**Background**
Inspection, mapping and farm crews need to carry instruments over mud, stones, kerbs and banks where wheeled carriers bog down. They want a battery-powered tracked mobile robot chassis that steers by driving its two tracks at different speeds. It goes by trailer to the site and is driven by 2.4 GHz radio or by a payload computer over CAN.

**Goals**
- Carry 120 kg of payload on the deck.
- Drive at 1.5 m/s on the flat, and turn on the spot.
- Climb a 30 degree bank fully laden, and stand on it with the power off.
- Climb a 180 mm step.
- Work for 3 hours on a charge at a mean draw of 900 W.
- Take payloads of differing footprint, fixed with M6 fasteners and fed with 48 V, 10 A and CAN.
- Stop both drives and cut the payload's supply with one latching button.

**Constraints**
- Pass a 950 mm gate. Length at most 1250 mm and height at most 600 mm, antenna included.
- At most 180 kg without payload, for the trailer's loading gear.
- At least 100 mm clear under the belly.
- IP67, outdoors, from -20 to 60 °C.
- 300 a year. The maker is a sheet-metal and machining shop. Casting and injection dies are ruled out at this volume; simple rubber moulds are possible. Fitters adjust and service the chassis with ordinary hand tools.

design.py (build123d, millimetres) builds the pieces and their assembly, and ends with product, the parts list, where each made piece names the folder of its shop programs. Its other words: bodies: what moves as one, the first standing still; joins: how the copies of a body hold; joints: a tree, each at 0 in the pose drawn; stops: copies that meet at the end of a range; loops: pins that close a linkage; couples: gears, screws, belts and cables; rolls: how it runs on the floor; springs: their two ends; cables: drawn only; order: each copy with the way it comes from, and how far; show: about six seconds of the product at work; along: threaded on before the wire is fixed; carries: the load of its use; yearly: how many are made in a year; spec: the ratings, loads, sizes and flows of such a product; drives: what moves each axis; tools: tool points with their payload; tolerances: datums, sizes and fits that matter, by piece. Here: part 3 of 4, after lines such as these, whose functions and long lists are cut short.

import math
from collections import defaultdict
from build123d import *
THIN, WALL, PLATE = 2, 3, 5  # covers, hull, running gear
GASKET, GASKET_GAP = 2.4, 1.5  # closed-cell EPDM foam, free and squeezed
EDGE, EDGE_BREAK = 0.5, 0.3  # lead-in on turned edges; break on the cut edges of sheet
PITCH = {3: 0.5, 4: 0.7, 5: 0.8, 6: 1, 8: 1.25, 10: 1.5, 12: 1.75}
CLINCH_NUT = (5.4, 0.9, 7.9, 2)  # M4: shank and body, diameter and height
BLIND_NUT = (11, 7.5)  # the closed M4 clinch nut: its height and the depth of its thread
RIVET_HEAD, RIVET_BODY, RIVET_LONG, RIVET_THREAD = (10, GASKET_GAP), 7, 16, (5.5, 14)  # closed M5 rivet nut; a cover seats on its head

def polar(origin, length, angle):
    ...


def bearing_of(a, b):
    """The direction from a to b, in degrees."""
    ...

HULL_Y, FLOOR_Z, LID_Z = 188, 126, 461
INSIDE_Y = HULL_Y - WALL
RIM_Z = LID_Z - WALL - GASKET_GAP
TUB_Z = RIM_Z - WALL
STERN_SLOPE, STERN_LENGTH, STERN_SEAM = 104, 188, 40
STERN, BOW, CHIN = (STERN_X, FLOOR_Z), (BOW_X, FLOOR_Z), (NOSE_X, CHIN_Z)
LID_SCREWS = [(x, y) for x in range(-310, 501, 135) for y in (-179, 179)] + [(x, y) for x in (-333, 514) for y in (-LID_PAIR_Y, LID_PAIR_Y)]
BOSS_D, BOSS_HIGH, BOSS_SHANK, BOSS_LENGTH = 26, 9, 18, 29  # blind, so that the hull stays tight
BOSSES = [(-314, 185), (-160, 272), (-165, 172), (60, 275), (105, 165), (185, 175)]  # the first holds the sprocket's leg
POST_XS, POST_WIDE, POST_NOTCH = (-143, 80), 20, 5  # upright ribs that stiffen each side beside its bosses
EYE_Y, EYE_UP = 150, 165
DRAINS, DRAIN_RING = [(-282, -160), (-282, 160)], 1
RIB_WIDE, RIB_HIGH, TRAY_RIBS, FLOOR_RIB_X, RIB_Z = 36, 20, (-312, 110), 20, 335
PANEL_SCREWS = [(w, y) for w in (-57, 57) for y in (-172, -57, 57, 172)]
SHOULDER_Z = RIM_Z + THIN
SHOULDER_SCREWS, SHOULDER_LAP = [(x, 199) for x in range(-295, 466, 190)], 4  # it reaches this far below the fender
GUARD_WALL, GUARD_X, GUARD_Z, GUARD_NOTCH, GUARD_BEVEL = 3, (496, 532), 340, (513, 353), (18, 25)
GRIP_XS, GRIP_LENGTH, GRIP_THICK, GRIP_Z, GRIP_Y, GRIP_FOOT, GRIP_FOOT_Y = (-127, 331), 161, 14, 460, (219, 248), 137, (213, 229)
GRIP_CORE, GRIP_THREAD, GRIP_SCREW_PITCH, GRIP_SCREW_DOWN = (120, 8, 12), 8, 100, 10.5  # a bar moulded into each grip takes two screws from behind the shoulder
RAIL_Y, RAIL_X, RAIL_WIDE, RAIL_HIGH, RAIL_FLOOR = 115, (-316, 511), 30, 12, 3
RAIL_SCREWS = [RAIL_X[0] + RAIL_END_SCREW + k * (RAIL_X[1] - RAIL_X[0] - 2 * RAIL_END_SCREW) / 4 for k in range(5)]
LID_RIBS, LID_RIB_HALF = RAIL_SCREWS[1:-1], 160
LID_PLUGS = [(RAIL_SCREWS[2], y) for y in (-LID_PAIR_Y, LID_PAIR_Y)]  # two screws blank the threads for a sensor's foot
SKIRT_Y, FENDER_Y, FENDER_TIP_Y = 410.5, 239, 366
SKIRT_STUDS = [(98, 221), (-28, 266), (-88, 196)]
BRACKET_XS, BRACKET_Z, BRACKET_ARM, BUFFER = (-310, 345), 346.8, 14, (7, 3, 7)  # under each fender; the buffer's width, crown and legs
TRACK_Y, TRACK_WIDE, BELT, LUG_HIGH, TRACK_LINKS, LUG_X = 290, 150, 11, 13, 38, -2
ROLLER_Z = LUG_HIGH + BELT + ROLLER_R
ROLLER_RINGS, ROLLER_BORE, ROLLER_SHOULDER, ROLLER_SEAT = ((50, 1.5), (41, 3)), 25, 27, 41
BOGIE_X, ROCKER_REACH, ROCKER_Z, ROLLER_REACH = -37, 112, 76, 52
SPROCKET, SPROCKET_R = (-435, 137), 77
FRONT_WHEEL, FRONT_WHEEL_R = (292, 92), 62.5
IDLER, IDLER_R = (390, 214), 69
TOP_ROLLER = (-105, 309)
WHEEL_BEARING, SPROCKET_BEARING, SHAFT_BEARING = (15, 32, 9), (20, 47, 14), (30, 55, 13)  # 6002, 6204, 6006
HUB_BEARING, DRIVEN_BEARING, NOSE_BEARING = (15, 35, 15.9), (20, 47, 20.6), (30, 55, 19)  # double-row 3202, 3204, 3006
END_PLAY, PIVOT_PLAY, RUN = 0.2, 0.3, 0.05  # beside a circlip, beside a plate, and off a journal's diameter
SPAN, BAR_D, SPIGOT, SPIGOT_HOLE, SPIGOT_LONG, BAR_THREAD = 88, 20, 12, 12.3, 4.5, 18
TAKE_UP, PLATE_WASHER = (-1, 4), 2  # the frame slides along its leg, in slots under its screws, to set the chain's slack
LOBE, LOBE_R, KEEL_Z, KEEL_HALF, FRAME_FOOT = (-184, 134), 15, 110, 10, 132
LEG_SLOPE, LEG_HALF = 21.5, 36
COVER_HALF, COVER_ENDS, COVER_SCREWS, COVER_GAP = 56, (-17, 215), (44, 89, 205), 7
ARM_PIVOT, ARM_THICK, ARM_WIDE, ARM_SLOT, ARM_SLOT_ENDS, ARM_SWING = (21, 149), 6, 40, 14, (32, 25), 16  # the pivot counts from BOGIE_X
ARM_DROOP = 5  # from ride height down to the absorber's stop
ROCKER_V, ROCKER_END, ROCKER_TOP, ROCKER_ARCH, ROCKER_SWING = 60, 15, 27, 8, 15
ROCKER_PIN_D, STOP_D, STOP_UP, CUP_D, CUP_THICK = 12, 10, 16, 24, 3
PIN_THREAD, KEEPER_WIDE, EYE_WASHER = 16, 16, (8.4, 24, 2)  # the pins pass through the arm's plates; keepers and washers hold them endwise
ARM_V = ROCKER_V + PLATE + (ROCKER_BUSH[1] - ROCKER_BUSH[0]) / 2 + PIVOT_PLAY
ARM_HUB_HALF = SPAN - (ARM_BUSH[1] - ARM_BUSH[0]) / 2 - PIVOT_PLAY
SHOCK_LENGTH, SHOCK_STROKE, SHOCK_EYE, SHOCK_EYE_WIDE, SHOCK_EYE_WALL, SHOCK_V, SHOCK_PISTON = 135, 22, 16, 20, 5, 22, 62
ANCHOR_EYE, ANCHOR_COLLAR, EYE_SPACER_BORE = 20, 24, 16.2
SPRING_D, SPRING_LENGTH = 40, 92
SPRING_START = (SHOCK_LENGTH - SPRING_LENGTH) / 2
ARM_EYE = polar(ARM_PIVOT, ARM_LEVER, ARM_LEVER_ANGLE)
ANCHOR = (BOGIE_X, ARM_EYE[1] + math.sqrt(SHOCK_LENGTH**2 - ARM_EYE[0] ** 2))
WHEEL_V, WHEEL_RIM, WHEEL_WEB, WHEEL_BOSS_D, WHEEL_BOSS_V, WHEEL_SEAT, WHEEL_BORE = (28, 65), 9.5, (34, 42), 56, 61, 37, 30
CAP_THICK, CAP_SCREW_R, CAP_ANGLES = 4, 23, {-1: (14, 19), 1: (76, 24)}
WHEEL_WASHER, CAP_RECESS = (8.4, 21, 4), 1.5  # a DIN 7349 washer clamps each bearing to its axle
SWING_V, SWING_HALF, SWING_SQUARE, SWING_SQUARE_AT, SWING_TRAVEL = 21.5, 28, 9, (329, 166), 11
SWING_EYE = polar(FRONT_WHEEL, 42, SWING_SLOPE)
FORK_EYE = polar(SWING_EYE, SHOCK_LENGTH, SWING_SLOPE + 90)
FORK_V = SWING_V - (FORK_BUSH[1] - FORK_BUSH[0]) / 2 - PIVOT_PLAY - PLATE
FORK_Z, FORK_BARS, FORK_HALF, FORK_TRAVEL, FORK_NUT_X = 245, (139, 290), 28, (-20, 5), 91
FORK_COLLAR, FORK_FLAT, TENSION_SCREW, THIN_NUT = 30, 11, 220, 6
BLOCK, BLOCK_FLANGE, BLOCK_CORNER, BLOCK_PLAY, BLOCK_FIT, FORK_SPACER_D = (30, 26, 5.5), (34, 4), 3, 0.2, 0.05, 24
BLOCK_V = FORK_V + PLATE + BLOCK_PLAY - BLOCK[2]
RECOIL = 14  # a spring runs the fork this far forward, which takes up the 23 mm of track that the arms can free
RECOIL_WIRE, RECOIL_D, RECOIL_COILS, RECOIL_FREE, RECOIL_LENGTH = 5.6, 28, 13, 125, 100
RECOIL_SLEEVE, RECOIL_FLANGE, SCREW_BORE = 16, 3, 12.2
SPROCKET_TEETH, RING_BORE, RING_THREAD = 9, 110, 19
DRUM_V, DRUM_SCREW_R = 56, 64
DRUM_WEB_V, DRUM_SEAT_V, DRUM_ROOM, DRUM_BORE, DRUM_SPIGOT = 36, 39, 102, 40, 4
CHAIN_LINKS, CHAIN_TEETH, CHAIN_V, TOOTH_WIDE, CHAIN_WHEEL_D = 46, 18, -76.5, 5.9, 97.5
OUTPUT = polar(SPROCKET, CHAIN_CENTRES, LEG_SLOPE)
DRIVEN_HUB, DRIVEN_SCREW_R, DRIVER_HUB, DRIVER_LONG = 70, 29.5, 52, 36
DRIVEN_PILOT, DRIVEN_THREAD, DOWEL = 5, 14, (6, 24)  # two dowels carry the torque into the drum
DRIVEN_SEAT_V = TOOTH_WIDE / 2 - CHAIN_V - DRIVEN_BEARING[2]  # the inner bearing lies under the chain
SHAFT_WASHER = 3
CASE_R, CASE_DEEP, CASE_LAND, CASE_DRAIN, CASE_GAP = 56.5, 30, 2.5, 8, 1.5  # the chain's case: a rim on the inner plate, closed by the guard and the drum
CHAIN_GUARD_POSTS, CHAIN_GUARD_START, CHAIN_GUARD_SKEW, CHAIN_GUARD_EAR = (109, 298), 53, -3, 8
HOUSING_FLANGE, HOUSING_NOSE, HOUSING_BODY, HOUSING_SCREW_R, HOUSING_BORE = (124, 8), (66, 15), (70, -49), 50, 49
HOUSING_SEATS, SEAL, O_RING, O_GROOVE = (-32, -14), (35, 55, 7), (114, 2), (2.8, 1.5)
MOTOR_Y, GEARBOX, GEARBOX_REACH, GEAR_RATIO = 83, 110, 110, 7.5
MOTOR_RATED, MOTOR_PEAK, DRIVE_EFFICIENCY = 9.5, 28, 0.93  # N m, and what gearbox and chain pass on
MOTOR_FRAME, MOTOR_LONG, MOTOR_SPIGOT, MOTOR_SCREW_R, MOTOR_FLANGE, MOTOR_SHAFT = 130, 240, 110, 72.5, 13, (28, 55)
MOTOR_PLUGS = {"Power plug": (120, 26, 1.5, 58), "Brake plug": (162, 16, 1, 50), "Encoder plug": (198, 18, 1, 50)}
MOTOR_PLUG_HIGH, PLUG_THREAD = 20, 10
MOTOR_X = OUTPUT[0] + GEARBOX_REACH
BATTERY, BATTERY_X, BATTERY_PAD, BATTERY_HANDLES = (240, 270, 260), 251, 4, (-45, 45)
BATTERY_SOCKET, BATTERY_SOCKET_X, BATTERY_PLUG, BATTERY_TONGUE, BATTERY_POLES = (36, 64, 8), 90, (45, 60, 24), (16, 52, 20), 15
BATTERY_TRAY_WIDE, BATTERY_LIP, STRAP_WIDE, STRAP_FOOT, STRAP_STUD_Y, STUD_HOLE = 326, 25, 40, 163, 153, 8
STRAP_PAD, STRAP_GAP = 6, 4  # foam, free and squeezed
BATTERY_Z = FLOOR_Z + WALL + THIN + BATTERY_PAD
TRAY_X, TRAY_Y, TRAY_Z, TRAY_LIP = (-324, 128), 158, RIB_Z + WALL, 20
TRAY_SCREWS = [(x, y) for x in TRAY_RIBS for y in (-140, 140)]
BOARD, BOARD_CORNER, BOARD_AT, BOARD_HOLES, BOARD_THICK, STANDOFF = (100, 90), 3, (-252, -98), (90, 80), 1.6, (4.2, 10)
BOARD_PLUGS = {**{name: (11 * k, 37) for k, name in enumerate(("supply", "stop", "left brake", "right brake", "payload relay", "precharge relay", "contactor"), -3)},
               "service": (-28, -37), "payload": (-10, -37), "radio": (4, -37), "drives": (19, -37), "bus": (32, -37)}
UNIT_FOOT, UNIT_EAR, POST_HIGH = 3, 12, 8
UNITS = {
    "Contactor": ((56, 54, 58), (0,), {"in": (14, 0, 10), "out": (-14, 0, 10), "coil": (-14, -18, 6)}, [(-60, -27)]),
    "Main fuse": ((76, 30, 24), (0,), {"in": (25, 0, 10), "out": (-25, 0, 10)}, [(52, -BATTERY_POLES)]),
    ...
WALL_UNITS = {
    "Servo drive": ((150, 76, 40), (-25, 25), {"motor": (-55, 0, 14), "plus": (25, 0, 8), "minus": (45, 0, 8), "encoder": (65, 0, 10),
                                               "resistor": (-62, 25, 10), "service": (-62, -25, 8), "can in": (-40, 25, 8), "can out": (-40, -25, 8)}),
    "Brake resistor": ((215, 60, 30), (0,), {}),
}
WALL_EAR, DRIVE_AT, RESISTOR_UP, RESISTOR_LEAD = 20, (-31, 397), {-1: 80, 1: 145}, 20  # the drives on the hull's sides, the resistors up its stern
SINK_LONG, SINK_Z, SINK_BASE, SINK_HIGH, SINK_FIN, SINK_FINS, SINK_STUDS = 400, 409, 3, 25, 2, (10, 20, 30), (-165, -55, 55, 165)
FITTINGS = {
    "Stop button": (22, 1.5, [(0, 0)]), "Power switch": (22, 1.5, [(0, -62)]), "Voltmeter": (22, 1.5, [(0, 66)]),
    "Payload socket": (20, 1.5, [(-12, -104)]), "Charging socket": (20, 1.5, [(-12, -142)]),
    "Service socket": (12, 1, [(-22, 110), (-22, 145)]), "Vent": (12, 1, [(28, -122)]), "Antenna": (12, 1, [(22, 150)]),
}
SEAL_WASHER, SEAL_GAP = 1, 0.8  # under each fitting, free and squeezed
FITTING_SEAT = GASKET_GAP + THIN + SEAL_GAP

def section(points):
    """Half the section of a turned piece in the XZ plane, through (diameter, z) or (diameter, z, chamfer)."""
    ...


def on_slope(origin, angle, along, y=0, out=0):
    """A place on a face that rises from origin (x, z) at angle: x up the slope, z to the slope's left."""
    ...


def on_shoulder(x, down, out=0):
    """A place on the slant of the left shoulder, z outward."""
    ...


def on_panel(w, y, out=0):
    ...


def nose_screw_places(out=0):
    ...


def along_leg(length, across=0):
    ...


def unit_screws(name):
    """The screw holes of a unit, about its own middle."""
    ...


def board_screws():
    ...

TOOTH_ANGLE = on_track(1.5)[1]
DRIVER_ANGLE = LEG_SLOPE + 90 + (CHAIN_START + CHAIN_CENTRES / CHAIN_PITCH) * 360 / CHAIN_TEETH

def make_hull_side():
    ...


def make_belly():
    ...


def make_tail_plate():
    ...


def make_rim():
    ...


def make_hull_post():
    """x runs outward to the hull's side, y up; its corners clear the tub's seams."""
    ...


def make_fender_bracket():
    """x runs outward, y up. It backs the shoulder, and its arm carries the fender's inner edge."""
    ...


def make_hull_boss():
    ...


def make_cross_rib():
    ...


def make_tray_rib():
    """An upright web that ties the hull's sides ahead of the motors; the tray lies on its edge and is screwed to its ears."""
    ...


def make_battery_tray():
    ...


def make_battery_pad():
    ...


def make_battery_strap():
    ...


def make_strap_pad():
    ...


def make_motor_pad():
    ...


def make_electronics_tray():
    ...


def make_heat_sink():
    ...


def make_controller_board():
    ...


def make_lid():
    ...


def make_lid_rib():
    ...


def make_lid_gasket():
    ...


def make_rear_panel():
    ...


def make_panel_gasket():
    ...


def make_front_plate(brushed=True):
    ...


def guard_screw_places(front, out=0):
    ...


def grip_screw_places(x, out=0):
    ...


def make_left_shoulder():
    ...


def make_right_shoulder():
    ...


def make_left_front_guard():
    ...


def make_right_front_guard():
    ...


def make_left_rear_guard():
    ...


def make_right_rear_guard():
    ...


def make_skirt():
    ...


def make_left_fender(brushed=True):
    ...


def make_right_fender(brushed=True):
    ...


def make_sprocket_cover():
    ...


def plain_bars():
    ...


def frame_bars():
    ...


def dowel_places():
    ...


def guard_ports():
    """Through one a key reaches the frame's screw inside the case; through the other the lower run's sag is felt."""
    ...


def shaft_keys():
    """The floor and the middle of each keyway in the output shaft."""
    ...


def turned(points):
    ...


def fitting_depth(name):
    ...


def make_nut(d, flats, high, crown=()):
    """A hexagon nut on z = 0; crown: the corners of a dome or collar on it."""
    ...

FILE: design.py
def make_blind_nut():
    (shank, deep, body, high), (long, thread) = CLINCH_NUT, BLIND_NUT
    return turned([(4, -deep), (shank, -deep), (shank, 0), (body, 0), (body, high), (shank, high), (shank, long, EDGE), (0, long), (0, thread + 1), (4, thread)])


def make_rivet_nut():
    (head, high), (start, end), neck = RIVET_HEAD, RIVET_THREAD, 5.6  # without the bulge that setting folds up behind the sheet
    return turned([(0, -RIVET_LONG), (RIVET_BODY, -RIVET_LONG, EDGE), (RIVET_BODY, 0), (head, 0), (head, high), (neck, high), (neck, -start), (5, -start), (5, -end), (0, -end - 1)])


def make_fender_buffer():
    """A rubber channel on a bracket's arm, in the bracket's own axes."""
    wide, crown, legs = BUFFER
    with BuildPart() as buffer:
        with BuildSketch(Plane.YZ.offset(FENDER_Y + 2)):
            with Locations((BRACKET_Z + crown, 0)):
                Rectangle(crown + legs, wide, align=(Align.MAX, Align.CENTER))
            with Locations((BRACKET_Z, 0)):
                Rectangle(legs, WALL, align=(Align.MAX, Align.CENTER), mode=Mode.SUBTRACT)
        extrude(amount=TRACK_Y - FENDER_Y - 4)
    return buffer.part


def make_dome_nut():
    dome = [(9.5 * math.cos(math.radians(a)), 7.25 + 4.75 * math.sin(math.radians(a))) for a in range(0, 90, 18)]
    return make_nut(6, 10, 4.8, [(6, 4.8), (9.5, 4.8), *dome, (0, 12), (0, 8.5), (6, 7.2)])


def make_tension_screw():
    with BuildPart() as bolt:
        with BuildSketch():
            RegularPolygon(9, 6, major_radius=False)
        extrude(amount=7.5)
        revolve(section([(0, -TENSION_SCREW), (12, -TENSION_SCREW, 0.6), (12, 0), (0, 0)]), Axis.Z)
    return bolt.part


def make_eye_bolt():
    with BuildPart() as bolt:
        revolve(section([(0, -17), (10, -17, 0.9), (10, 0), (25, 0), (25, 3.6), (6, 8), (0, 8)]), Axis.Z)
        with Locations(Pos(0, 0, 22.5) * Rot(90, 0, 0)):
            Torus(17.5, 5)
    return bolt.part


# Where each copy stands, what moves with it, and the order in which it goes in

PLACES, BODIES = defaultdict(list), defaultdict(list, hull=[])
JOINS, JOINTS, STOPS, LOOPS, COUPLES, SPRINGS, DRIVES = [], [], [], [], [], [], []
SIDES = {-1: "right", 1: "left"}
UP, DOWN, FORE, AFT = (0, 0, 1), (0, 0, -1), (1, 0, 0), (-1, 0, 0)
FLIP = Rot(180, 0, 0)


def copy(piece, place=Location(), body="hull"):
    PLACES[piece].append(place)
    BODIES[body].append(f"{piece}-{len(PLACES[piece])}")
    return BODIES[body][-1]


def copies(piece, shape):
    return [place * shape for place in PLACES[piece]]


def join(kind, *pairs):
    JOINS.extend([a, b, kind] for a, b in pairs)


def put(names, way=None, travel=40, **more):
    return {"put": [names] if isinstance(names, str) else list(names), **({"from": list(way), "travel": travel} if way else {}), **more}


def group(name, steps, way=None, travel=40, **more):
    return [{"group": name, "steps": steps}, put("@" + name, way, travel, **more)]


def axis_of(place):
    return tuple(Plane(place).z_dir)


def fit(piece, places, travel=30, body="hull"):
    """The step that puts in screws or the like, all along one axis."""
    return put([copy(piece, place, body) for place in places], axis_of(places[0]), travel)


def nuts_in(sheet, piece, kind, places):
    """The step that presses, crimps or welds nuts into a sheet."""
    step = fit(piece, places, 20)
    join(kind, *[(nut, sheet) for nut in step["put"]])
    return step


def spot(s, point, v=0):
    return [point[0], s * (TRACK_Y + v), point[1]]


def at(s, point, v=0, way=1, turn=0):
    """The place of a round piece on side s whose z points outward (way 1) or inward; v counts the same way."""
    x, z = polar((0, 0), 1, turn)
    return Plane(spot(s, point, way * v), x_dir=(x, 0, z), z_dir=(0, s * way, 0)).location


def flat(s, v, point=(0, 0), turn=0, ahead=1):
    """The place of a plate whose middle lies at v; ahead -1 turns it to face the rear."""
    x, z = polar((0, 0), ahead, turn)
    return Plane(spot(s, point, v), x_dir=(x, 0, z), z_dir=(0, -ahead, 0)).location


def across(s, x):
    """The place of a plate that stands across the robot: its x points outward, its y up."""
    return Plane((x, 0, 0), x_dir=(0, s, 0), z_dir=(s, 0, 0)).location


def on_side(s, point, way=1):
    """A place on the hull's side with x forward: outside with z outward (way 1), or inside with z inward."""
    return Plane((point[0], s * (HULL_Y if way > 0 else INSIDE_Y), point[1]), x_dir=FORE, z_dir=out(s, way)).location


def wall_place(name, s):
    """Where a side's heat sink, servo drive or brake resistor lies on the hull; a resistor's x points across to its own side."""
    if name == "Brake resistor":
        return on_slope(STERN, STERN_SLOPE, RESISTOR_UP[s], 0, -WALL) * FLIP * Rot(0, 0, -90 * s)
    return on_side(s, (DRIVE_AT[0], SINK_Z)) if name == "Heat sink" else on_side(s, DRIVE_AT, -1)


def to_wall(piece, name, s, lift=None):
    """The step that brings this piece to the place of a heat sink, drive or resistor; with a lift, one to each of its studs."""
    place, studs = wall_place(name, s), [(x, 0) for x in SINK_STUDS] if name == "Heat sink" else unit_screws(name)
    places = [place] if lift is None else [place * Pos(x, y, lift) for x, y in studs]
    onward = {"Heat sink": [], "Servo drive": [[0, 0, 120]], "Brake resistor": [[150, 0, 0], [0, 0, 350]]}[name]
    return put([copy(piece, place) for place in places], path=[[30 * k for k in axis_of(place)], *onward])


def on_wall(name, s):
    """The steps that put a piece over its weld studs and nut it down."""
    return [to_wall(name, name, s), to_wall("Flange nut", name, s, SINK_BASE if name == "Heat sink" else UNIT_FOOT)]


def out(s, way=1):
    return (0, s * way, 0)


def hinge(name, on, s, point, v=0, way=1, **more):
    JOINTS.append({"name": name, "type": "hinge", "on": on, "moves": name, "at": spot(s, point, v), "axis": [0, way, 0], **more})


def ball_bearing(size, place, inner_body, outer_body):
    return [copy(f"Bearing {size} inner ring", place, inner_body), copy(f"Bearing {size} outer ring", place, outer_body)]


def clipped_bearing(s, point, way, size, sizes, seat, axle, wheel, carrier, body):
    """A bearing pressed into one end of a wheel, and a circlip outside it."""
    rings = ball_bearing(size, at(s, point, seat, way), carrier, body)
    clip = copy(f"Circlip {sizes[0]}", at(s, point, seat + sizes[2] + END_PLAY, way), carrier)
    join("press", (rings[1], wheel))
    join("snap", (clip, axle))
    return [put(rings, out(s, way), 60), put(clip, out(s, way), 45)]


def follows_track(s, name, wheel):
    COUPLES.append({"follows": name, "drive": f"{SIDES[s]} sprocket", "between": [wheel, f"Sprocket ring-{(3 + s) // 2}"], "belt": f"Track-{(3 + s) // 2}"})


def roller(s, name, point, axle_piece, carrier):
    wheel, axle = copy("Roller", at(s, point), name), copy(axle_piece, at(s, point), carrier)
    hinge(name, carrier, s, point)
    follows_track(s, name, wheel)
    return [put(wheel), put(axle, out(s), 160), *[step for way in (1, -1) for step in clipped_bearing(s, point, way, 6002, WHEEL_BEARING, ROLLER_SEAT, axle, wheel, carrier, name)]]


def absorber(s, name, kind, top, foot, v, frame, arm, droop=0):
    """A coil-over between an eye on frame and one on arm; run out, it stops the arm so many degrees down."""
    x, z = polar((0, 0), 1, bearing_of(top, foot))
    place = Plane(spot(s, top, v), x_dir=(z, 0, -x), z_dir=(x, 0, z)).location
    body, rod = copy(kind + " body", place, name), copy(kind + " rod", place, name + " rod")
    spring = copy(kind + " spring", place * Pos(0, 0, SPRING_START), name)
    hinge(name, frame, s, top, v)
    JOINTS.append({"name": name + " rod", "type": "slide", "on": name, "moves": name + " rod", "at": spot(s, foot, v), "axis": [-x, 0, -z]})
    LOOPS.append({"between": [name + " rod", arm], "at": spot(s, foot, v), "axis": [0, 1, 0]})
    ends = [list((place * Pos(0, 0, SPRING_START + d)).position) for d in (0, SPRING_LENGTH)]
    SPRINGS.append({"copy": spring, "from": [name, ends[0]], "to": [name + " rod", ends[1]]})
    STOPS.append({"joint": arm, "at": -droop, "between": [rod, body]})
    return [body, rod, spring]


def eye_clip(s, point, v, way, pin, body, eye=SHOCK_EYE):
    clip = copy(f"Circlip {eye}", at(s, point, v + SHOCK_EYE_WIDE / 2 + END_PLAY, way), body)
    join("snap", (clip, pin))
    return put(clip, out(s, way), 70)

def bogie(s, ahead, anchor):
    """One sprung arm with its rocker and two rollers, hung on the anchor bar."""
    name = f"{SIDES[s]} {'front' if ahead > 0 else 'rear'}"
    arm, rocker = name + " bogie arm", name + " rocker"
    pivot, eye, foot = [(BOGIE_X + ahead * x, z) for x, z in (ARM_PIVOT, ARM_EYE, (ROCKER_REACH, ROCKER_Z))]
    stop, axles = (foot[0], foot[1] + STOP_UP), [(foot[0] + x, ROLLER_Z) for x in (-ROLLER_REACH, ROLLER_REACH)]
    hinge(arm, "hull", s, pivot, way=-ahead, range=[-ARM_DROOP, ARM_SWING], holds_by="load")  # the robot's weight holds it at ride height
    hinge(rocker, arm, s, foot, range=[-ROCKER_SWING, ROCKER_SWING], after={arm: ARM_SWING / 2}, holds_by="load")

    hub = copy("Arm hub", at(s, pivot), arm)
    weldment = [put(hub)]
    for way in (1, -1):
        plate = copy("Bogie arm plate", flat(s, way * (ARM_V + ARM_THICK / 2), pivot, ahead=ahead), arm)
        join("weld", (plate, hub))  # fillet weld
        weldment.append(put(plate, out(s, way)))
    for way in (1, -1):
        bush = copy("Arm bush", at(s, pivot, ARM_HUB_HALF, way), arm)
        join("press", (bush, hub))
        weldment.append(put(bush, out(s, way)))

    plates, rod = {}, copy("Stop rod", at(s, stop), arm)
    for way in (1, -1):
        plates[way] = [copy("Rocker plate", flat(s, way * (ROCKER_V + PLATE / 2), foot), rocker), copy("Rocker bush", at(s, foot, ROCKER_V + PLATE, way), rocker)]
        join("press", plates[way])
    carriage = [put(plates[-1][0]), put(plates[-1][1], out(s, -1))]
    for k, axle in enumerate(axles, 1):
        carriage += group(f"{name} roller {k}", roller(s, f"{name} roller {k}", axle, "Roller axle", rocker), out(s))
    carriage += [put(plates[1][0], out(s)), put(plates[1][1], out(s))]
    for way in (1, -1):
        carriage += [fit("Axle cup", [at(s, axle, ROCKER_V + PLATE, way) for axle in axles], body=rocker),
                     fit("Axle screw, thread lock", [at(s, axle, ROCKER_V + PLATE + CUP_THICK, way) for axle in axles], body=rocker)]
    STOPS.extend({"joint": rocker, "at": end, "between": [plates[1][0], rod]} for end in (-ROCKER_SWING, ROCKER_SWING))
    away = polar((0, 0), 1, bearing_of(pivot, foot))
    weldment += group(rocker, carriage, (away[0], 0, away[1]), 120)
    weldment.append(put([copy("Rocker pin", at(s, foot), arm), rod], out(s), 160))
    for way in (1, -1):
        weldment += [put(copy("Pin keeper", flat(s, way * (ARM_V + ARM_THICK + THIN / 2), foot), arm), out(s, way)),
                     fit("Rocker screw, thread lock", [at(s, p, ARM_V + ARM_THICK + THIN, way) for p in (foot, stop)], body=arm)]

    shock = absorber(s, name + " absorber", "Absorber" if ahead > 0 else "Rear absorber", ANCHOR, eye, ahead * SHOCK_V, "hull", arm, ARM_DROOP)
    spacers = [copy(f"{size} eye spacer", at(s, eye, END_PLAY + SHOCK_EYE_WIDE / 2 + way * SHOCK_V, way * ahead), arm) for size, way in (("Short", 1), ("Long", -1))]
    if ahead < 0:
        STOPS.append({"joint": arm, "at": ARM_SWING, "between": [plate, f"Bump stop-{s + 3}"]})
    steps = [put(shock, out(s, ahead), 100), eye_clip(s, ANCHOR, SHOCK_V, ahead, anchor, "hull", ANCHOR_EYE), *group(arm, weldment, DOWN, 60),
             put(spacers, (ahead, 0, 0)), put(copy("Bogie eye pin", at(s, eye), arm), out(s), 160)]
    for way in (1, -1):
        steps += [fit("Eye pin washer", [at(s, eye, ARM_V + ARM_THICK, way)], body=arm), fit("Bar screw, thread lock", [at(s, eye, ARM_V + ARM_THICK + EYE_WASHER[2], way)], body=arm)]
    return steps


def front_wheel(s, name, piece, point, way, carrier, turn):
    """One wheel of a pair, with its double-row bearing, the axle's end washer and screw, and the hub cap."""
    wheel = copy(piece, at(s, point, 0, way, turn), name)
    hinge(name, carrier, s, point, way * WHEEL_WEB[1])
    follows_track(s, name, wheel)
    rings = ball_bearing(3202, at(s, point, WHEEL_SEAT, way), carrier, name)
    join("press", (rings[1], wheel))
    end, screws = WHEEL_SEAT + HUB_BEARING[2], [at(s, polar(point, CAP_SCREW_R, turn + 90 * k), WHEEL_BOSS_V + CAP_THICK, way) for k in range(4)]
    return [*group(name, [put(wheel), put(rings, out(s, way))], out(s, way), 80), fit("Wheel washer", [at(s, point, end, way)], body=carrier),
            fit("Bar screw, thread lock", [at(s, point, end + WHEEL_WASHER[2], way)], body=carrier),
            fit("Hub cap", [at(s, point, WHEEL_BOSS_V, way, turn)], body=name), fit("Hub cap screw, thread lock", screws, body=name)]


def front_unit(s):
    """The tension fork with the idlers, and the sprung swing arm with the lower wheels: the steps on the bench, and those of the outer wheels, which follow the track."""
    side = SIDES[s]
    recoil, fork, arm, screw, locker = [f"{side} {name}" for name in ("recoil", "tension fork", "swing arm", "tension screw", "lock nut")]
    bars, nut_at, seat_x = [(x, FORK_Z) for x in FORK_BARS], (FORK_NUT_X, FORK_Z), FORK_BARS[0] + FORK_FLAT
    turns = [360 * mm / PITCH[12] for mm in FORK_TRAVEL]
    JOINTS.append({"name": recoil, "type": "slide", "on": "hull", "moves": recoil, "at": spot(s, bars[0]), "axis": [1, 0, 0], "range": [0, RECOIL], "holds_by": "load"})
    JOINTS.append({"name": fork, "type": "slide", "on": recoil, "moves": fork, "at": spot(s, bars[1]), "axis": [1, 0, 0]})
    hinge(arm, fork, s, IDLER, range=[0, SWING_TRAVEL], holds_by="load")  # the ground lifts it, and its absorber returns it

    plates = {way: copy("Fork plate", flat(s, way * (FORK_V + PLATE / 2)), fork) for way in (1, -1)}
    guides = [copy("Fork bar", at(s, bar)) for bar in bars]
    nut, pin = copy("Tension nut", at(s, nut_at), fork), copy("Fork eye pin", at(s, FORK_EYE), fork)
    shock = absorber(s, side + " swing absorber", "Swing absorber", FORK_EYE, SWING_EYE, 0, fork, arm)
    low_pin = copy("Swing eye pin", at(s, SWING_EYE), arm)

    def on_screw(x, way):
        return Pos(*spot(s, (x, FORK_Z))) * Rot(0, 90 * way, 0)

    # The track pulls the fork back, and so draws two jammed nuts on the screw's tip against the sleeve, and this against the rear bar.
    # When the track slackens, the spring runs sleeve, screw and fork forward, until a third nut meets the bar. The screw's head and the lock nut stand clear behind the fork.
    collar_x = seat_x + RECOIL_LENGTH + RECOIL_FLANGE
    head_x, lock_x = collar_x + 2 * THIN_NUT + 2 - TENSION_SCREW, FORK_NUT_X - FORK_FLAT
    bolt, lock = copy("Tension screw", on_screw(head_x, -1), screw), copy("Lock nut", on_screw(lock_x, -1), locker)
    keeper, *collar = [copy("Collar nut, thread lock", on_screw(x, 1), screw) for x in (FORK_BARS[0] - FORK_FLAT - RECOIL - THIN_NUT, collar_x, collar_x + THIN_NUT)]
    spring, guide = copy("Recoil spring", on_screw(seat_x, 1)), copy("Recoil sleeve", on_screw(seat_x, 1), recoil)
    SPRINGS.append({"copy": spring, "from": ["hull", spot(s, (seat_x, FORK_Z))], "to": [recoil, spot(s, (seat_x + RECOIL_LENGTH, FORK_Z))]})
    STOPS.extend({"joint": recoil, "at": end, "between": [piece, guides[0]]} for end, piece in ((0, guide), (RECOIL, keeper)))
    undone = 360 * (lock_x - THIN_NUT - head_x) / PITCH[12]
    JOINTS.append({"name": screw, "type": "hinge", "on": recoil, "moves": screw, "at": spot(s, bars[0]), "axis": list(AFT), "range": turns, "after": {locker: undone}, "holds_by": [lock, nut]})
    JOINTS.append({"name": locker, "type": "screw", "on": screw, "moves": locker, "at": spot(s, nut_at), "axis": list(AFT), "pitch": PITCH[12], "range": [0, undone], "holds_by": [lock, nut]})
    COUPLES.append({"follows": fork, "drive": screw, "ratio": PITCH[12] / 360, "between": [nut, bolt]})
    steps = [put(plates[-1]), *group(screw, [put(bolt), *[put(name, FORE, TENSION_SCREW) for name in (lock, nut, keeper, guides[0], spring, guide, *collar)]], out(s), 100),
             put([guides[1], copy("Idler axle", at(s, IDLER), fork)], out(s), 100)]
    steps += group(side + " swing absorber", [put(shock), put([pin, low_pin], out(s, -1), 50), eye_clip(s, FORK_EYE, 0, 1, pin, fork), eye_clip(s, SWING_EYE, 0, 1, low_pin, arm)], out(s))
    steps.append(put(plates[1], out(s), 100))
    for way in (1, -1):
        plate, bush = copy("Swing arm plate", flat(s, way * (SWING_V + PLATE / 2)), arm), copy("Swing arm bush", at(s, IDLER, -SWING_V, -way), arm)
        join("press", (bush, plate))
        steps += [fit(piece, [at(s, bar, v, way) for bar in bars], SPAN) for piece, v in (("Slide block", BLOCK_V), ("Fork spacer", BLOCK_V + BLOCK[2] + BLOCK_FLANGE[1]))]
        join("press", *zip(steps[-2]["put"], guides))
        steps += [fit("Bar screw, thread lock", [at(s, FORK_EYE, FORK_V + PLATE, way)], body=fork), fit("Idler sleeve", [at(s, IDLER, FORK_V + PLATE, way)], 50, fork)]
        steps += group(plate, [put(plate), put(bush, out(s, -way))], out(s, way), 50)
        steps.append(fit("Bar screw, thread lock", [at(s, SWING_EYE, SWING_V + PLATE, way)], body=arm))
        if way > 0:
            steps.append(put(copy("Front wheel axle", at(s, FRONT_WHEEL), arm), out(s, -1), 100))
    wheels = {}
    for way, which in ((1, "outer"), (-1, "inner")):
        wheels[which] = [fit("Wheel sleeve", [at(s, FRONT_WHEEL, SWING_V + PLATE, way)], body=arm),
                         *front_wheel(s, f"{side} {which} idler", "Idler", IDLER, way, fork, CAP_ANGLES[s][0]),
                         *front_wheel(s, f"{side} {which} front wheel", "Front wheel", FRONT_WHEEL, way, arm, CAP_ANGLES[s][1])]
    return steps + wheels["inner"], wheels["outer"]


def sprocket(s):
    name = SIDES[s] + " sprocket"
    hinge(name, "hull", s, SPROCKET)
    steps, drums = [put(copy("Sprocket ring", at(s, SPROCKET, turn=TOOTH_ANGLE), name))], {}
    for way, piece in ((1, "Outer drum"), (-1, "Sprocket drum")):
        drums[way] = copy(piece, at(s, SPROCKET, 0, way, TOOTH_ANGLE), name)
        screws = [at(s, polar(SPROCKET, DRUM_SCREW_R, TOOTH_ANGLE + 360 * k / SPROCKET_TEETH), DRUM_V, way) for k in range(SPROCKET_TEETH)]
        steps += [put(drums[way], out(s, way)), fit("Drum screw, thread lock", screws, 70, name)]
        if way > 0:
            steps.append(put(copy("Dirt tube", at(s, SPROCKET), name), out(s, -1), 80))
    dowels = fit("Dowel", [PLACES["Sprocket drum"][-1] * Pos(x, y, DRUM_V - DOWEL[1] / 2) for x, y in dowel_places()], body=name)
    join("press", *[(dowel, drums[-1]) for dowel in dowels["put"]])
    wheel, axle = copy("Driven chain wheel", at(s, SPROCKET, CHAIN_V, turn=TOOTH_ANGLE), name), copy("Sprocket axle", at(s, SPROCKET))
    screws = [at(s, polar(SPROCKET, DRIVEN_SCREW_R, TOOTH_ANGLE + 60 * k), TOOTH_WIDE / 2 - CHAIN_V, -1) for k in range(6)]
    steps += [dowels, put(wheel, out(s, -1), 50), fit("Chain wheel screw, thread lock", screws, 45, name), put(axle, out(s), 190)]
    return steps + [*clipped_bearing(s, SPROCKET, 1, 6204, SPROCKET_BEARING, DRUM_SEAT_V, axle, drums[1], "hull", name),
                    *clipped_bearing(s, SPROCKET, -1, 3204, DRIVEN_BEARING, DRIVEN_SEAT_V, axle, wheel, "hull", name)]


def drive(s):
    """Motor and gearbox go in from above; the output shaft, built up in its housing, enters them from outside."""
    side = SIDES[s]
    shaft_body, rotor_body, wall = side + " output shaft", side + " motor", HULL_Y - TRACK_Y
    flange = Plane((MOTOR_X, s * MOTOR_Y, OUTPUT[1]), x_dir=UP, z_dir=FORE).location
    case, motor = copy("Gearbox case", at(s, OUTPUT, MOTOR_Y - TRACK_Y)), copy("Motor", flange)
    output = copy("Gearbox output", at(s, OUTPUT, MOTOR_Y - TRACK_Y, turn=DRIVER_ANGLE), shaft_body)
    pinion, rotor = copy("Gearbox input", flange, rotor_body), copy("Motor rotor", flange, rotor_body)
    screws = [flange * Pos(*polar((0, 0), MOTOR_SCREW_R, 45 + 90 * k), MOTOR_FLANGE) for k in range(4)]
    sunk = O_GROOVE[1] - O_RING[1] / 2  # an O-ring seals each face of the hull's side
    steps = [put([case, output, pinion]), put([motor, rotor], FORE, 70), fit("Motor screw, thread lock", screws), fit("O-ring", [at(s, OUTPUT, wall - WALL - sunk)])]
    steps = group(side + " gear motor", steps, path=[[0, -s * 22, 0], [0, 0, 350]])

    def on_shaft(z, turn=DRIVER_ANGLE):
        return at(s, OUTPUT, wall + z, turn=turn)

    housing, shaft = copy("Bearing housing", on_shaft(0, 0)), copy("Output shaft", on_shaft(0), shaft_body)
    outer, inner = [ball_bearing(size, on_shaft(z), shaft_body, "hull") for size, z in ((3006, HOUSING_SEATS[1]), (6006, HOUSING_SEATS[0] - SHAFT_BEARING[2]))]
    clip = copy("Circlip 30", on_shaft(HOUSING_SEATS[0] - SHAFT_BEARING[2] - END_PLAY) * FLIP, shaft_body)
    seal = copy("Shaft seal", on_shaft(HOUSING_NOSE[1]) * FLIP)
    keys = [copy("Key", on_shaft(z) * Pos(floor, 0, 0) * Rot(0, 90, 0), shaft_body) for floor, z in shaft_keys()]
    # The seal and the keys, like the bushes, are drawn at their nominal sizes and are sold oversize for the press
    join("press", (outer[0], shaft), (inner[0], shaft), (outer[1], housing), (inner[1], housing), (seal, housing), (keys[0], shaft), (keys[1], shaft))
    join("snap", (clip, shaft))
    radial = tuple(Plane(on_shaft(0)).x_dir)
    cartridge = [put(shaft), put(outer, out(s, -1), 120), put(housing, out(s, -1), 130), put(inner, out(s, -1), 80), put(clip, out(s, -1), 70), put(seal, out(s), 60),
                 put(keys, radial, 20), put(copy("O-ring", on_shaft(sunk)), out(s, -1), 110)]
    steps += group(side + " shaft cartridge", cartridge, out(s), 120)
    steps.append(fit("Housing screw, sealing thread lock", [at(s, polar(OUTPUT, HOUSING_SCREW_R, 60 * k), wall + HOUSING_FLANGE[1]) for k in range(6)]))  # heads bedded in sealant

    hinge(shaft_body, "hull", s, OUTPUT, wall)
    JOINTS.append({"name": rotor_body, "type": "hinge", "on": "hull", "moves": rotor_body, "at": list(flange.position), "axis": [1, 0, 0]})
    COUPLES.append({"follows": rotor_body, "drive": shaft_body, "ratio": s * GEAR_RATIO, "between": [pinion, output], "unit": True})
    # Without power the motor's brake holds 90 N m at the sprocket; the laden robot asks 66 N m on a slope of 30 degrees.
    rated, peak = [int(torque * GEAR_RATIO * DRIVE_EFFICIENCY) for torque in (MOTOR_RATED, MOTOR_PEAK)]
    DRIVES.append({"joint": side + " sprocket", "by": [motor, rotor], "rated": rated, "peak": peak, "speed": 1500 * 6 / GEAR_RATIO, "brake": True})
    return steps


def chain_drive(s):
    """The chain is endless. It is laid round both its wheels on the bench, and goes in with them and the sprocket."""
    side, number = SIDES[s], (3 + s) // 2
    shaft_body, end = side + " output shaft", CHAIN_V - TOOTH_WIDE / 2 + DRIVER_LONG
    wheel = copy("Driving chain wheel", at(s, OUTPUT, CHAIN_V, turn=DRIVER_ANGLE), shaft_body)
    chain = copy("Chain", flat(s, CHAIN_V, SPROCKET, LEG_SLOPE))
    COUPLES.append({"follows": shaft_body, "drive": side + " sprocket", "between": [wheel, f"Driven chain wheel-{number}"], "belt": chain})
    posts = [along_leg(x) for x in CHAIN_GUARD_POSTS]
    return [*group(side + " chain drive", [*sprocket(s), put(wheel, out(s)), put(chain, in_place="wound")], out(s), 200),
            fit("Bar screw, thread lock", [at(s, SPROCKET, SPAN + PLATE, -1)]),
            fit("Shaft washer", [at(s, OUTPUT, end)], body=shaft_body), fit("Bar screw, thread lock", [at(s, OUTPUT, end + SHAFT_WASHER)], body=shaft_body),
            fit("Guard post", [at(s, p, -SPAN) for p in posts]), put(copy("Chain guard", flat(s, CASE_DEEP + THIN / 2 - SPAN, SPROCKET, LEG_SLOPE)), out(s), 180),
            fit("Chain guard screw, thread lock", [at(s, p, CASE_DEEP + THIN - SPAN) for p in posts], 70),
            fit("Grommet", [at(s, along_leg(*port), CASE_DEEP + THIN - SPAN) for port in guard_ports()])]


def track_unit(s):
    """The running gear is built up on the inner plate and bolted to the hull; the outer plate closes it."""
    side, face = SIDES[s], SPAN + PLATE
    pegs = {way: copy("Bump stop", at(s, LOBE, SPAN, way)) for way in (1, -1)}
    anchor = copy("Anchor bar", at(s, ANCHOR))
    inner, case = copy("Inner side plate", flat(s, -SPAN - PLATE / 2)), copy("Chain case", flat(s, CASE_DEEP / 2 - SPAN, SPROCKET, LEG_SLOPE))
    join("weld", (case, inner))  # stitch welds
    steps = [put(inner), put(case, out(s)), fit("Pivot bar", [at(s, p) for p in plain_bars()]), put(pegs[-1], out(s))]
    steps += group(side + " bogies", [put(anchor), *bogie(s, 1, anchor), *bogie(s, -1, anchor)], out(s), 200)
    steps += group(side + " top roller", roller(s, side + " top roller", TOP_ROLLER, "Top roller axle", "hull"), out(s), 200)
    front, outer_wheels = front_unit(s)
    steps += group(side + " front unit", front, out(s), 200)

    def end_screws(way, bars, axles):
        return [fit("Bar screw, thread lock", [at(s, p, face, way) for p in bars]), fit("Axle screw, thread lock", [at(s, p, face, way) for p in axles])]

    steps = group(side + " running gear", steps + end_screws(-1, frame_bars()[1:], [TOP_ROLLER, LOBE]), out(s), 100)
    steps += [fit("Plate washer", [at(s, p, -SPAN) for p in BOSSES]), fit("Plate screw, thread lock", [at(s, p, PLATE_WASHER - SPAN) for p in BOSSES]), *chain_drive(s)]
    plate, screws = copy("Outer side plate", flat(s, SPAN + PLATE / 2)), [along_leg(x) for x in COVER_SCREWS]
    outer = [put(plate), nuts_in(plate, "Welded nut M8", "weld", [at(s, p, -SPAN, -1) for p in screws]), fit("Skirt stud", [at(s, p, face) for p in SKIRT_STUDS]),
             fit("Bar screw, thread lock", [at(s, p, -SPAN, -1) for p in SKIRT_STUDS]), put(pegs[1], out(s, -1)), fit("Axle screw, thread lock", [at(s, LOBE, face)])]
    steps += group(side + " outer plate", outer, out(s)) + end_screws(1, frame_bars(), [TOP_ROLLER])
    return steps + [put(copy("Track", flat(s, 0)), in_place="wound"),  # endless: with the fork slack it is laid over the sprocket, then pushed onto the inner front wheels
                    *outer_wheels,  # they go on last, as the track's lugs can't pass them
                    fit("Cover spacer", [at(s, p, face) for p in screws]),
                    put(copy("Sprocket cover", flat(s, face + COVER_GAP + WALL / 2, SPROCKET, LEG_SLOPE)), out(s)),
                    fit("Cover screw, thread lock", [at(s, p, face + COVER_GAP + WALL) for p in screws])]


def hull():
    """The tub is welded in a fixture with unbroken seams, tested for leaks and then coated."""
    belly, tail, rim = copy("Belly"), copy("Tail plate"), copy("Rim", Pos(0, 0, TUB_Z))
    sides = {s: copy("Hull side", flat(s, HULL_Y - WALL / 2 - TRACK_Y)) for s in SIDES}
    tray = copy("Battery tray", Pos(BATTERY_X, 0, FLOOR_Z + WALL))
    studs = [copy("Weld stud", Pos(BATTERY_X, s * STRAP_STUD_Y, FLOOR_Z + WALL + THIN)) for s in SIDES]
    ribs = [copy("Cross rib", Pos(x, 0, z)) for x, z in ((FLOOR_RIB_X, FLOOR_Z + WALL + RIB_HIGH), (TRAY_RIBS[0], RIB_Z))] + [copy("Tray rib")]
    join("weld", (tail, belly), (tray, belly), (ribs[0], belly), (rim, belly), (rim, tail), *[(stud, tray) for stud in studs])
    steps = [put(belly), put([tray, ribs[0]], UP), put(studs, UP), put(tail, AFT)]
    for s, side in sides.items():
        join("weld", *[(side, piece) for piece in (belly, tail, rim, *ribs[1:])])
        steps.append(put(side, out(s)))
    posts = {s: [copy("Hull post", across(s, x)) for x in POST_XS] for s in SIDES}
    for rib, rib_x in zip(ribs[1:], TRAY_RIBS):
        nuts = nuts_in(rib, "Welded nut M5", "weld", [Pos(x, y, RIB_Z - WALL) * FLIP for x, y in TRAY_SCREWS if x == rib_x])
        steps += group(rib + " with nuts", [put(rib), nuts], path=[[30, 0, 0], [0, 0, 150]])
    steps += [put(posts[-1] + posts[1], UP, 350), put(rim, UP)]
    for s, side in sides.items():
        steps.append(put([copy("Fender bracket", across(s, x)) for x in BRACKET_XS], out(s)))
        join("weld", *[(piece, wall) for piece in posts[s] + steps[-1]["put"] for wall in (side, rim)], *[(post, belly) for post in posts[s]])
    steps += [nuts_in(rim, "Welded nut M5", "weld", [Pos(x, s * y, TUB_Z) * FLIP for x, y in SHOULDER_SCREWS for s in SIDES]),
              nuts_in(belly, "Welded nut M5", "weld", [Pos(x, y, FLOOR_Z + WALL) for x, y in DRAINS])]
    for wall, places in [*[(sides[s], [at(s, p, HULL_Y - TRACK_Y) for p in BOSSES]) for s in SIDES], (tail, [on_slope(STERN, STERN_SLOPE, EYE_UP, s * EYE_Y) for s in SIDES])]:
        steps.append(fit("Hull boss", places))
        join("weld", *[(boss, wall) for boss in steps[-1]["put"]])
    for s, side in sides.items():
        for name, wall in (("Servo drive", side), ("Heat sink", side), ("Brake resistor", tail)):
            steps.append(to_wall("Weld stud", name, s, 0))
            join("weld", *[(stud, wall) for stud in steps[-1]["put"]])
    pad = copy("Motor pad", Pos(FLOOR_RIB_X, 0, FLOOR_Z + WALL + RIB_HIGH))
    join("glue", (pad, ribs[0]))
    rows = [(rim, [Pos(x, y, RIM_Z) for x, y in LID_SCREWS]), (tail, [on_panel(w, y) for w, y in PANEL_SCREWS]), *[(belly, row) for row in nose_screw_places()]]
    return [*group("tub", steps), *[nuts_in(sheet, "Rivet nut", "crimp", row) for sheet, row in rows], put(pad, UP, 350),
            fit("Drain ring", [Pos(x, y, FLOOR_Z) * FLIP for x, y in DRAINS]), fit("Sheet screw, thread lock", [Pos(x, y, FLOOR_Z - DRAIN_RING) * FLIP for x, y in DRAINS]),
            *[step for s in SIDES for step in on_wall("Heat sink", s) + on_wall("Brake resistor", s)]]


def motor_socket(s, name):
    return Vector(MOTOR_X + MOTOR_PLUGS[name][0], s * MOTOR_Y, OUTPUT[1] + MOTOR_FRAME / 2 + MOTOR_PLUG_HIGH)


def battery_socket():
    return Vector(BATTERY_X + BATTERY_SOCKET_X, 0, BATTERY_Z + BATTERY[2] + BATTERY_SOCKET[2])


def electrics():
    tray = copy("Electronics tray", Pos(0, 0, RIB_Z))
    posts = [Pos(BOARD_AT[0] + x, BOARD_AT[1] + y, RIB_Z) for x, y in board_screws()]
    steps = [put(tray), fit("Board standoff", posts)]
    join("press", *[(post, tray) for post in steps[1]["put"]])
    steps.append(nuts_in(tray, "Clinch nut", "press", [Pos(x + u, y + w, RIB_Z) * FLIP for name in UNITS for x, y in UNITS[name][3] for u, w in unit_screws(name)]))
    steps += [fit("Controller board", [Pos(*BOARD_AT, RIB_Z + STANDOFF[1])]), fit("Board screw, thread lock", [post * Pos(0, 0, STANDOFF[1] + BOARD_THICK) for post in posts])]
    for name, (size, rows, terminals, places) in UNITS.items():
        steps += [fit(name, [Pos(x, y, TRAY_Z) for x, y in places]), fit("Small screw, thread lock", [Pos(x + u, y + w, TRAY_Z + UNIT_FOOT) for x, y in places for u, w in unit_screws(name)])]
    steps = group("electronics", steps, path=[[0, 0, 25], [10, 0, 0], [0, 0, 150]]) + [fit("Tray screw, thread lock", [Pos(x, y, TRAY_Z) for x, y in TRAY_SCREWS])]
    steps += [step for s in SIDES for step in on_wall("Servo drive", s)]
    steps += [fit(name, [Pos(motor_socket(s, name)) for s in SIDES], 80) for name in MOTOR_PLUGS]

    floor = Pos(BATTERY_X, 0, FLOOR_Z + WALL + THIN)
    pad, strap, foam = copy("Battery pad", floor), copy("Battery strap", floor), copy("Strap pad", Pos(BATTERY_X, 0, BATTERY_Z + BATTERY[2] + STRAP_GAP) * FLIP)
    join("glue", (pad, "Battery tray-1"), (foam, strap))
    steps += [put(pad, UP, 350), fit("Battery", [Pos(BATTERY_X, 0, BATTERY_Z)], 350), *group("strap", [put(strap), put(foam, DOWN)], UP, 350),
              fit("Strap nut", [floor * Pos(0, s * STRAP_STUD_Y, THIN) for s in SIDES])]

    front = GASKET_GAP + THIN
    panel = [put(copy("Rear panel", on_panel(0, 0, GASKET_GAP)))]
    for name, (thread, pitch, places) in FITTINGS.items():
        seal = "Voltmeter gasket" if name == "Voltmeter" else f"Sealing washer {thread}"
        panel.append(fit(seal, [on_panel(w, y, front + (SEAL_GAP - SEAL_WASHER) / 2) for w, y in places]))
        panel.append(fit(name, [on_panel(w, y, FITTING_SEAT) for w, y in places], 50))
        if name == "Stop button":
            panel[-1]["put"].append(copy("Stop button head", on_panel(*places[0], FITTING_SEAT), "stop button"))
            JOINTS.append({"name": "stop button", "type": "slide", "on": "hull", "moves": "stop button", "at": list(on_panel(*places[0], FITTING_SEAT).position),
                           "axis": list(axis_of(on_panel(0, 0) * FLIP)), "range": [0, 5], "holds_by": panel[-1]["put"][:]})
        fittings = panel[-1]["put"]
        panel.append(fit(f"Panel nut {thread}", [on_panel(w, y, GASKET_GAP) * FLIP for w, y in places], 50))
        if name.endswith("socket"):
            panel.append(fit(f"Socket cap {thread}", [on_panel(w, y, FITTING_SEAT) for w, y in places]))
            join("press", *zip(panel[-1]["put"], fittings))
    isolator = copy("Battery plug", Pos(battery_socket()))
    join("press", (isolator, "Battery-1"))  # its sprung contacts hold it; it goes in last, and is pulled for service
    return steps + [fit("Panel gasket", [on_panel(0, 0, GASKET_GAP / 2)]), *group("rear panel", panel, axis_of(on_panel(0, 0)), 60),
                    fit("Panel screw, thread lock", [on_panel(w, y, front) for w, y in PANEL_SCREWS]), put(isolator, UP, 80)]


def deck():
    lid, screws = copy("Lid", Pos(0, 0, LID_Z - WALL)), [(x, s * RAIL_Y) for s in SIDES for x in RAIL_SCREWS]
    ribs = [copy("Lid rib", Pos(x, 0, LID_Z - WALL)) for x in LID_RIBS]
    join("weld", *[(rib, lid) for rib in ribs])  # stitch welds
    rails = fit("Rail", [Pos(0, s * RAIL_Y, LID_Z) for s in SIDES])
    steps = [put(lid), nuts_in(lid, "Blind clinch nut", "press", [Pos(x, y, LID_Z - WALL) * FLIP for x, y in screws + LID_PLUGS]), put(ribs, DOWN), rails]
    steps += [fit("Rail screw, thread lock", [Pos(x, y, LID_Z + RAIL_FLOOR) for x, y in screws]), fit("Small screw, thread lock", [Pos(x, y, LID_Z) for x, y in LID_PLUGS])]
    steps += [put([copy("Rail cap", Pos(x, s * RAIL_Y, LID_Z) * Rot(0, 0, turn)) for s in SIDES], way) for x, turn, way in zip(RAIL_X, (180, 0), (AFT, FORE))]
    join("press", *[pair for caps in steps[-2:] for pair in zip(caps["put"], rails["put"])])  # pushed in dry
    steps = [fit("Lid gasket", [Pos(0, 0, RIM_Z + GASKET_GAP / 2)]), *group("lid", steps, UP), fit("Panel screw, thread lock", [Pos(x, y, LID_Z) for x, y in LID_SCREWS])]
    steps += [put(copy("Front plate"), FORE), *[fit("Panel screw, thread lock", row) for row in nose_screw_places(RIVET_HEAD[1] + THIN)]]
    return steps + [fit("Eye bolt, thread lock", [on_slope(STERN, STERN_SLOPE, EYE_UP, s * EYE_Y, BOSS_HIGH) for s in SIDES])]


def covers(s):
    side = SIDES[s].capitalize()

    def sided(place):
        """A round piece's place on the left shoulder, taken to this side."""
        (x, y, z), (u, v, w) = place.position, axis_of(place)
        return Plane((x, s * y, z), z_dir=(u, s * v, w)).location

    slant = axis_of(sided(on_shoulder(0, 0)))
    shoulder, nuts = copy(side + " shoulder"), [[sided(place) * FLIP for place in guard_screw_places(front, -THIN)] for front in (True, False)]
    steps = [put(shoulder), nuts_in(shoulder, "Clinch nut", "press", nuts[0][:2] + nuts[1][:2]), nuts_in(shoulder, "Clinch nut", "press", nuts[0][2:] + nuts[1][2:])]
    for x in GRIP_XS:
        place = Pos(x, 0, 0) * Rot(0, 0, 90 - 90 * s)
        core, grip = copy("Grip core", place * on_shoulder(0, GRIP_SCREW_DOWN)), copy("Grip", place)
        join("overmould", (grip, core))
        steps += group(grip, [put(core), put(grip, slant)], slant)
    steps.append(fit("Small screw, thread lock", [sided(place) * FLIP for x in GRIP_XS for place in grip_screw_places(x, -THIN)]))
    steps = group(side + " shoulder", steps, slant) + [fit("Sheet screw, thread lock", [Pos(x, s * y, SHOULDER_Z) for x, y in SHOULDER_SCREWS])]
    for front, end in ((True, "front"), (False, "rear")):
        steps.append(put(copy(f"{side} {end} guard"), slant, 60))
        for piece, lift in (("Guard sleeve", 0), ("Guard screw, thread lock", GUARD_WALL)):
            places = [sided(place) for place in guard_screw_places(front, lift)]
            steps += [fit(piece, places[:2]), fit(piece, places[2:])]
    steps.append(put([copy("Fender buffer", across(s, x)) for x in BRACKET_XS], out(s), 60))
    join("glue", *[(buffer, f"Fender bracket-{k}") for k, buffer in enumerate(steps[-1]["put"], s + 2)])
    skirt, fender, trim = copy("Skirt", flat(s, SKIRT_Y - THIN / 2 - TRACK_Y)), copy(side + " fender"), copy(side + " edge trim")
    join("weld", (fender, skirt))  # corner seam, ground smooth
    join("glue", (trim, skirt), (trim, fender))
    steps += group(side + " skirt", [put(skirt), put(fender, UP), put(trim, in_place="wound")], out(s), 200)  # the trim is pushed on along the edge
    return steps + [fit("Dome nut, thread lock", [at(s, p, SKIRT_Y - TRACK_Y) for p in SKIRT_STUDS])]


ORDER = [*hull(), *drive(-1), *drive(1), *track_unit(-1), *track_unit(1), *electrics(), *deck(), *covers(-1), *covers(1)]


# Wiring

CABLES = []
BEND = 3.6  # bend radius, in cable diameters
RED_WIRE, BLACK_WIRE, MOTOR_CABLE, SIGNAL_CABLE = "red rubber", "black rubber", "orange rubber", "grey rubber"


def terminal(unit, name, number=0):
    size, _, terminals, places = UNITS[unit]
    return Vector(places[number][0] + terminals[name][0], places[number][1] + terminals[name][1], TRAY_Z + size[2] + POST_HIGH)

def drive_socket(s, name):
    size, _, sockets = WALL_UNITS["Servo drive"]
    return (wall_place("Servo drive", s) * Pos(*sockets[name][:2], size[2] + POST_HIGH)).position


def plug(name):
    return Vector(BOARD_AT[0] + BOARD_PLUGS[name][0], BOARD_AT[1] + BOARD_PLUGS[name][1], RIB_Z + STANDOFF[1] + BOARD_THICK)


def motor_lead(s, name):
    return motor_socket(s, name) + Vector(0, 0, MOTOR_PLUGS[name][3] - PLUG_THREAD)


def lay(d, finish, corners):
    """A cable along straight runs, with a bend at each corner."""
    ways = [(b - a).normalized() for a, b in zip(corners, corners[1:])]
    points = [(corners[0], ways[0])]
    for corner, before, after in zip(corners[1:], ways, ways[1:]):
        leg = BEND * d * math.tan(math.acos(before.dot(after)) / 2)
        points += [(corner - before * leg, before), (corner + after * leg, after)]
    points.append((corners[-1], ways[-1]))
    CABLES.append({"d": d, "finish": finish, "through": [["hull", list(point), list(way)] for point, way in points]})


def arch(d, finish, start, end, high, *via):
    """From one upright terminal to another, running at this height."""
    lay(d, finish, [start, *[Vector(x, y, high) for x, y in ((start.X, start.Y), *via, (end.X, end.Y))], end])


def off_panel(d, name, high, number=0, aside=0):
    """The first corners of a cable that leaves the back of a fitting in the rear panel and rises to this height."""
    w, y = FITTINGS[name][2][number]
    back, bend = [on_panel(w, y + aside, FITTING_SEAT - fitting_depth(name) - depth).position for depth in (0, 4.5 * d)]
    return [back, bend, Vector(bend.X + (high - bend.Z) * 0.6, bend.Y, high)]


def from_panel(d, finish, name, end, high, number=0, aside=0):
    """From a fitting in the rear panel to an upright terminal."""
    lay(d, finish, [*off_panel(d, name, high, number, aside), Vector(end.X, end.Y, high), end])


def into_drive(d, s, name):
    """The last corners of a cable that ends in a socket in the face of a servo drive."""
    end = drive_socket(s, name)
    return [end - Vector(out(s)) * 4.5 * d, end]


def to_drive(d, finish, s, name, start, high, *via):
    """From an upright terminal, at this height, to a servo drive."""
    lay(d, finish, [start, *[Vector(x, y, high) for x, y in ((start.X, start.Y), *via)], *into_drive(d, s, name)])


def battery_loop(y, bow):
    """The first corners of a lead that leaves the battery's plug at y, and bows aside over the pack."""
    start = battery_socket() + Vector(-BATTERY_PLUG[0] / 2, y, BATTERY_PLUG[2] / 2)
    return [start, start - Vector(30, 0, 0), Vector(200, bow, start.Z)]


def wiring():
    for s, finish, end in ((-1, RED_WIRE, terminal("Main fuse", "in")), (1, BLACK_WIRE, terminal("Minus bar", "battery"))):
        loop = battery_loop(s * BATTERY_POLES, s * 90)
        lay(10, finish, [*loop, Vector(end.X, end.Y, loop[0].Z), end])
    arch(10, RED_WIRE, terminal("Main fuse", "out"), terminal("Contactor", "in"), 441)
    arch(10, RED_WIRE, terminal("Contactor", "out"), terminal("Drive fuses", "in"), 441)
    arch(10, RED_WIRE, terminal("Main fuse", "out"), terminal("Fuse block", "plus"), 412, (-55, -70))
    arch(10, BLACK_WIRE, terminal("Minus bar", "block"), terminal("Fuse block", "minus"), 411)
    to_drive(7, RED_WIRE, -1, "plus", terminal("Drive fuses", "right"), 402, (-15, -30))
    to_drive(7, BLACK_WIRE, -1, "minus", terminal("Minus bar", "right"), 435)
    to_drive(7, RED_WIRE, 1, "plus", terminal("Drive fuses", "left"), 427)
    to_drive(7, BLACK_WIRE, 1, "minus", terminal("Minus bar", "left"), 390)
    for s, high, ahead in ((-1, 402, -230), (1, 372, -300)):
        to_drive(12, MOTOR_CABLE, s, "motor", motor_lead(s, "Power plug"), DRIVE_AT[1])
        to_drive(6, SIGNAL_CABLE, s, "encoder", motor_lead(s, "Encoder plug"), DRIVE_AT[1] - 15)
        start, bend = [(wall_place("Brake resistor", s) * Pos(WALL_UNITS["Brake resistor"][0][0] / 2 + x, 0, RESISTOR_LEAD)).position for x in (0, 26)]
        lay(7, MOTOR_CABLE, [start, bend, Vector(-340, bend.Y, high), Vector(ahead, bend.Y, high), *into_drive(7, s, "resistor")])  # it rises behind the tray
    arch(5, BLACK_WIRE, plug("right brake"), motor_lead(-1, "Brake plug"), 416, (-150, -85))
    arch(5, BLACK_WIRE, plug("left brake"), motor_lead(1, "Brake plug"), 409, (-65, 55))
    from_panel(7, BLACK_WIRE, "Charging socket", terminal("Charge diode", "in"), 394)
    arch(7, BLACK_WIRE, terminal("Charge diode", "out"), terminal("Fuse block", "charge"), 400)
    arch(6, BLACK_WIRE, terminal("Fuse block", "payload"), terminal("Relay", "in", 1), 396)
    from_panel(6, BLACK_WIRE, "Payload socket", terminal("Relay", "out", 1), 401, aside=4)
    from_panel(4, BLACK_WIRE, "Power switch", terminal("Fuse block", "control"), 416, aside=-4)
    from_panel(4, BLACK_WIRE, "Power switch", terminal("Converter", "in"), 388, aside=4)
    from_panel(3, BLACK_WIRE, "Voltmeter", terminal("Converter", "spare"), 385)
    arch(4, BLACK_WIRE, terminal("Converter", "out"), plug("supply"), 387, (-280, 0))
    from_panel(4, RED_WIRE, "Stop button", plug("stop"), 382)
    arch(4, BLACK_WIRE, plug("contactor"), terminal("Contactor", "coil"), 429)
    arch(3, BLACK_WIRE, plug("precharge relay"), terminal("Relay", "coil", 0), 385, (-185, 55))
    arch(3, BLACK_WIRE, plug("payload relay"), terminal("Relay", "coil", 1), 385)
    arch(3, RED_WIRE, terminal("Fuse block", "precharge"), terminal("Relay", "in", 0), 385)
    arch(3, RED_WIRE, terminal("Relay", "out", 0), terminal("Precharge resistor", "in"), 390)
    arch(3, RED_WIRE, terminal("Precharge resistor", "out"), terminal("Drive fuses", "spare"), 383)
    arch(4, SIGNAL_CABLE, terminal("Drive fuses", "spare"), plug("bus"), 389, (-135, 0))
    to_drive(4, SIGNAL_CABLE, -1, "can in", plug("drives"), 372, (-155, -90))
    lay(4, SIGNAL_CABLE, [*into_drive(4, -1, "can out")[::-1], Vector(-115, 0, 420), *into_drive(4, 1, "can in")])
    lay(4, SIGNAL_CABLE, [*battery_loop(0, 40), Vector(20, 100, 380), *into_drive(4, 1, "can out")])
    from_panel(4, SIGNAL_CABLE, "Payload socket", plug("payload"), 381, aside=-4)
    from_panel(4, SIGNAL_CABLE, "Service socket", plug("service"), 376)
    lay(4, SIGNAL_CABLE, [*off_panel(4, "Service socket", 400, number=1), *into_drive(4, 1, "service")])
    from_panel(3, BLACK_WIRE, "Antenna", terminal("Radio receiver", "antenna"), 408)
    arch(3, SIGNAL_CABLE, terminal("Radio receiver", "signal"), plug("radio"), 396)


wiring()

if __name__ == "__main__":
    assembly = Compound(children=[
        *copies("Hull side", make_hull_side()),  # Hull side
        *copies("Belly", make_belly()),  # Belly
        *copies("Tail plate", make_tail_plate()),  # Tail plate
        *copies("Rim", make_rim()),  # Rim
        *copies("Hull boss", make_hull_boss()),  # Hull boss
        *copies("Hull post", make_hull_post()),  # Hull post
        *copies("Fender bracket", make_fender_bracket()),  # Fender bracket
        *copies("Cross rib", make_cross_rib()),  # Cross rib
        *copies("Tray rib", make_tray_rib()),  # Tray rib
        *copies("Battery tray", make_battery_tray()),  # Battery tray
        *copies("Battery strap", make_battery_strap()),  # Battery strap
        *copies("Battery pad", make_battery_pad()),  # Battery pad
        *copies("Motor pad", make_motor_pad()),  # Motor pad
        *copies("Strap pad", make_strap_pad()),  # Strap pad
        *copies("Lid gasket", make_lid_gasket()),  # Lid gasket
        *copies("Panel gasket", make_panel_gasket()),  # Panel gasket
        *copies("Electronics tray", make_electronics_tray()),  # Electronics tray
        *copies("Heat sink", make_heat_sink()),  # Heat sink
        *copies("Controller board", make_controller_board()),  # Controller board
        *copies("Lid", make_lid()),  # Lid
        *copies("Lid rib", make_lid_rib()),  # Lid rib
        *copies("Front plate", make_front_plate()),  # Front plate
        *copies("Left shoulder", make_left_shoulder()),  # Left shoulder
        *copies("Right shoulder", make_right_shoulder()),  # Right shoulder
        *copies("Skirt", make_skirt()),  # Skirt
        *copies("Left fender", make_left_fender()),  # Left fender
        *copies("Right fender", make_right_fender()),  # Right fender
        *copies("Sprocket cover", make_sprocket_cover()),  # Sprocket cover
        *copies("Rear panel", make_rear_panel()),  # Rear panel
        *copies("Left front guard", make_left_front_guard()),  # Left front guard
        *copies("Right front guard", make_right_front_guard()),  # Right front guard
        *copies("Left rear guard", make_left_rear_guard()),  # Left rear guard
        *copies("Right rear guard", make_right_rear_guard()),  # Right rear guard
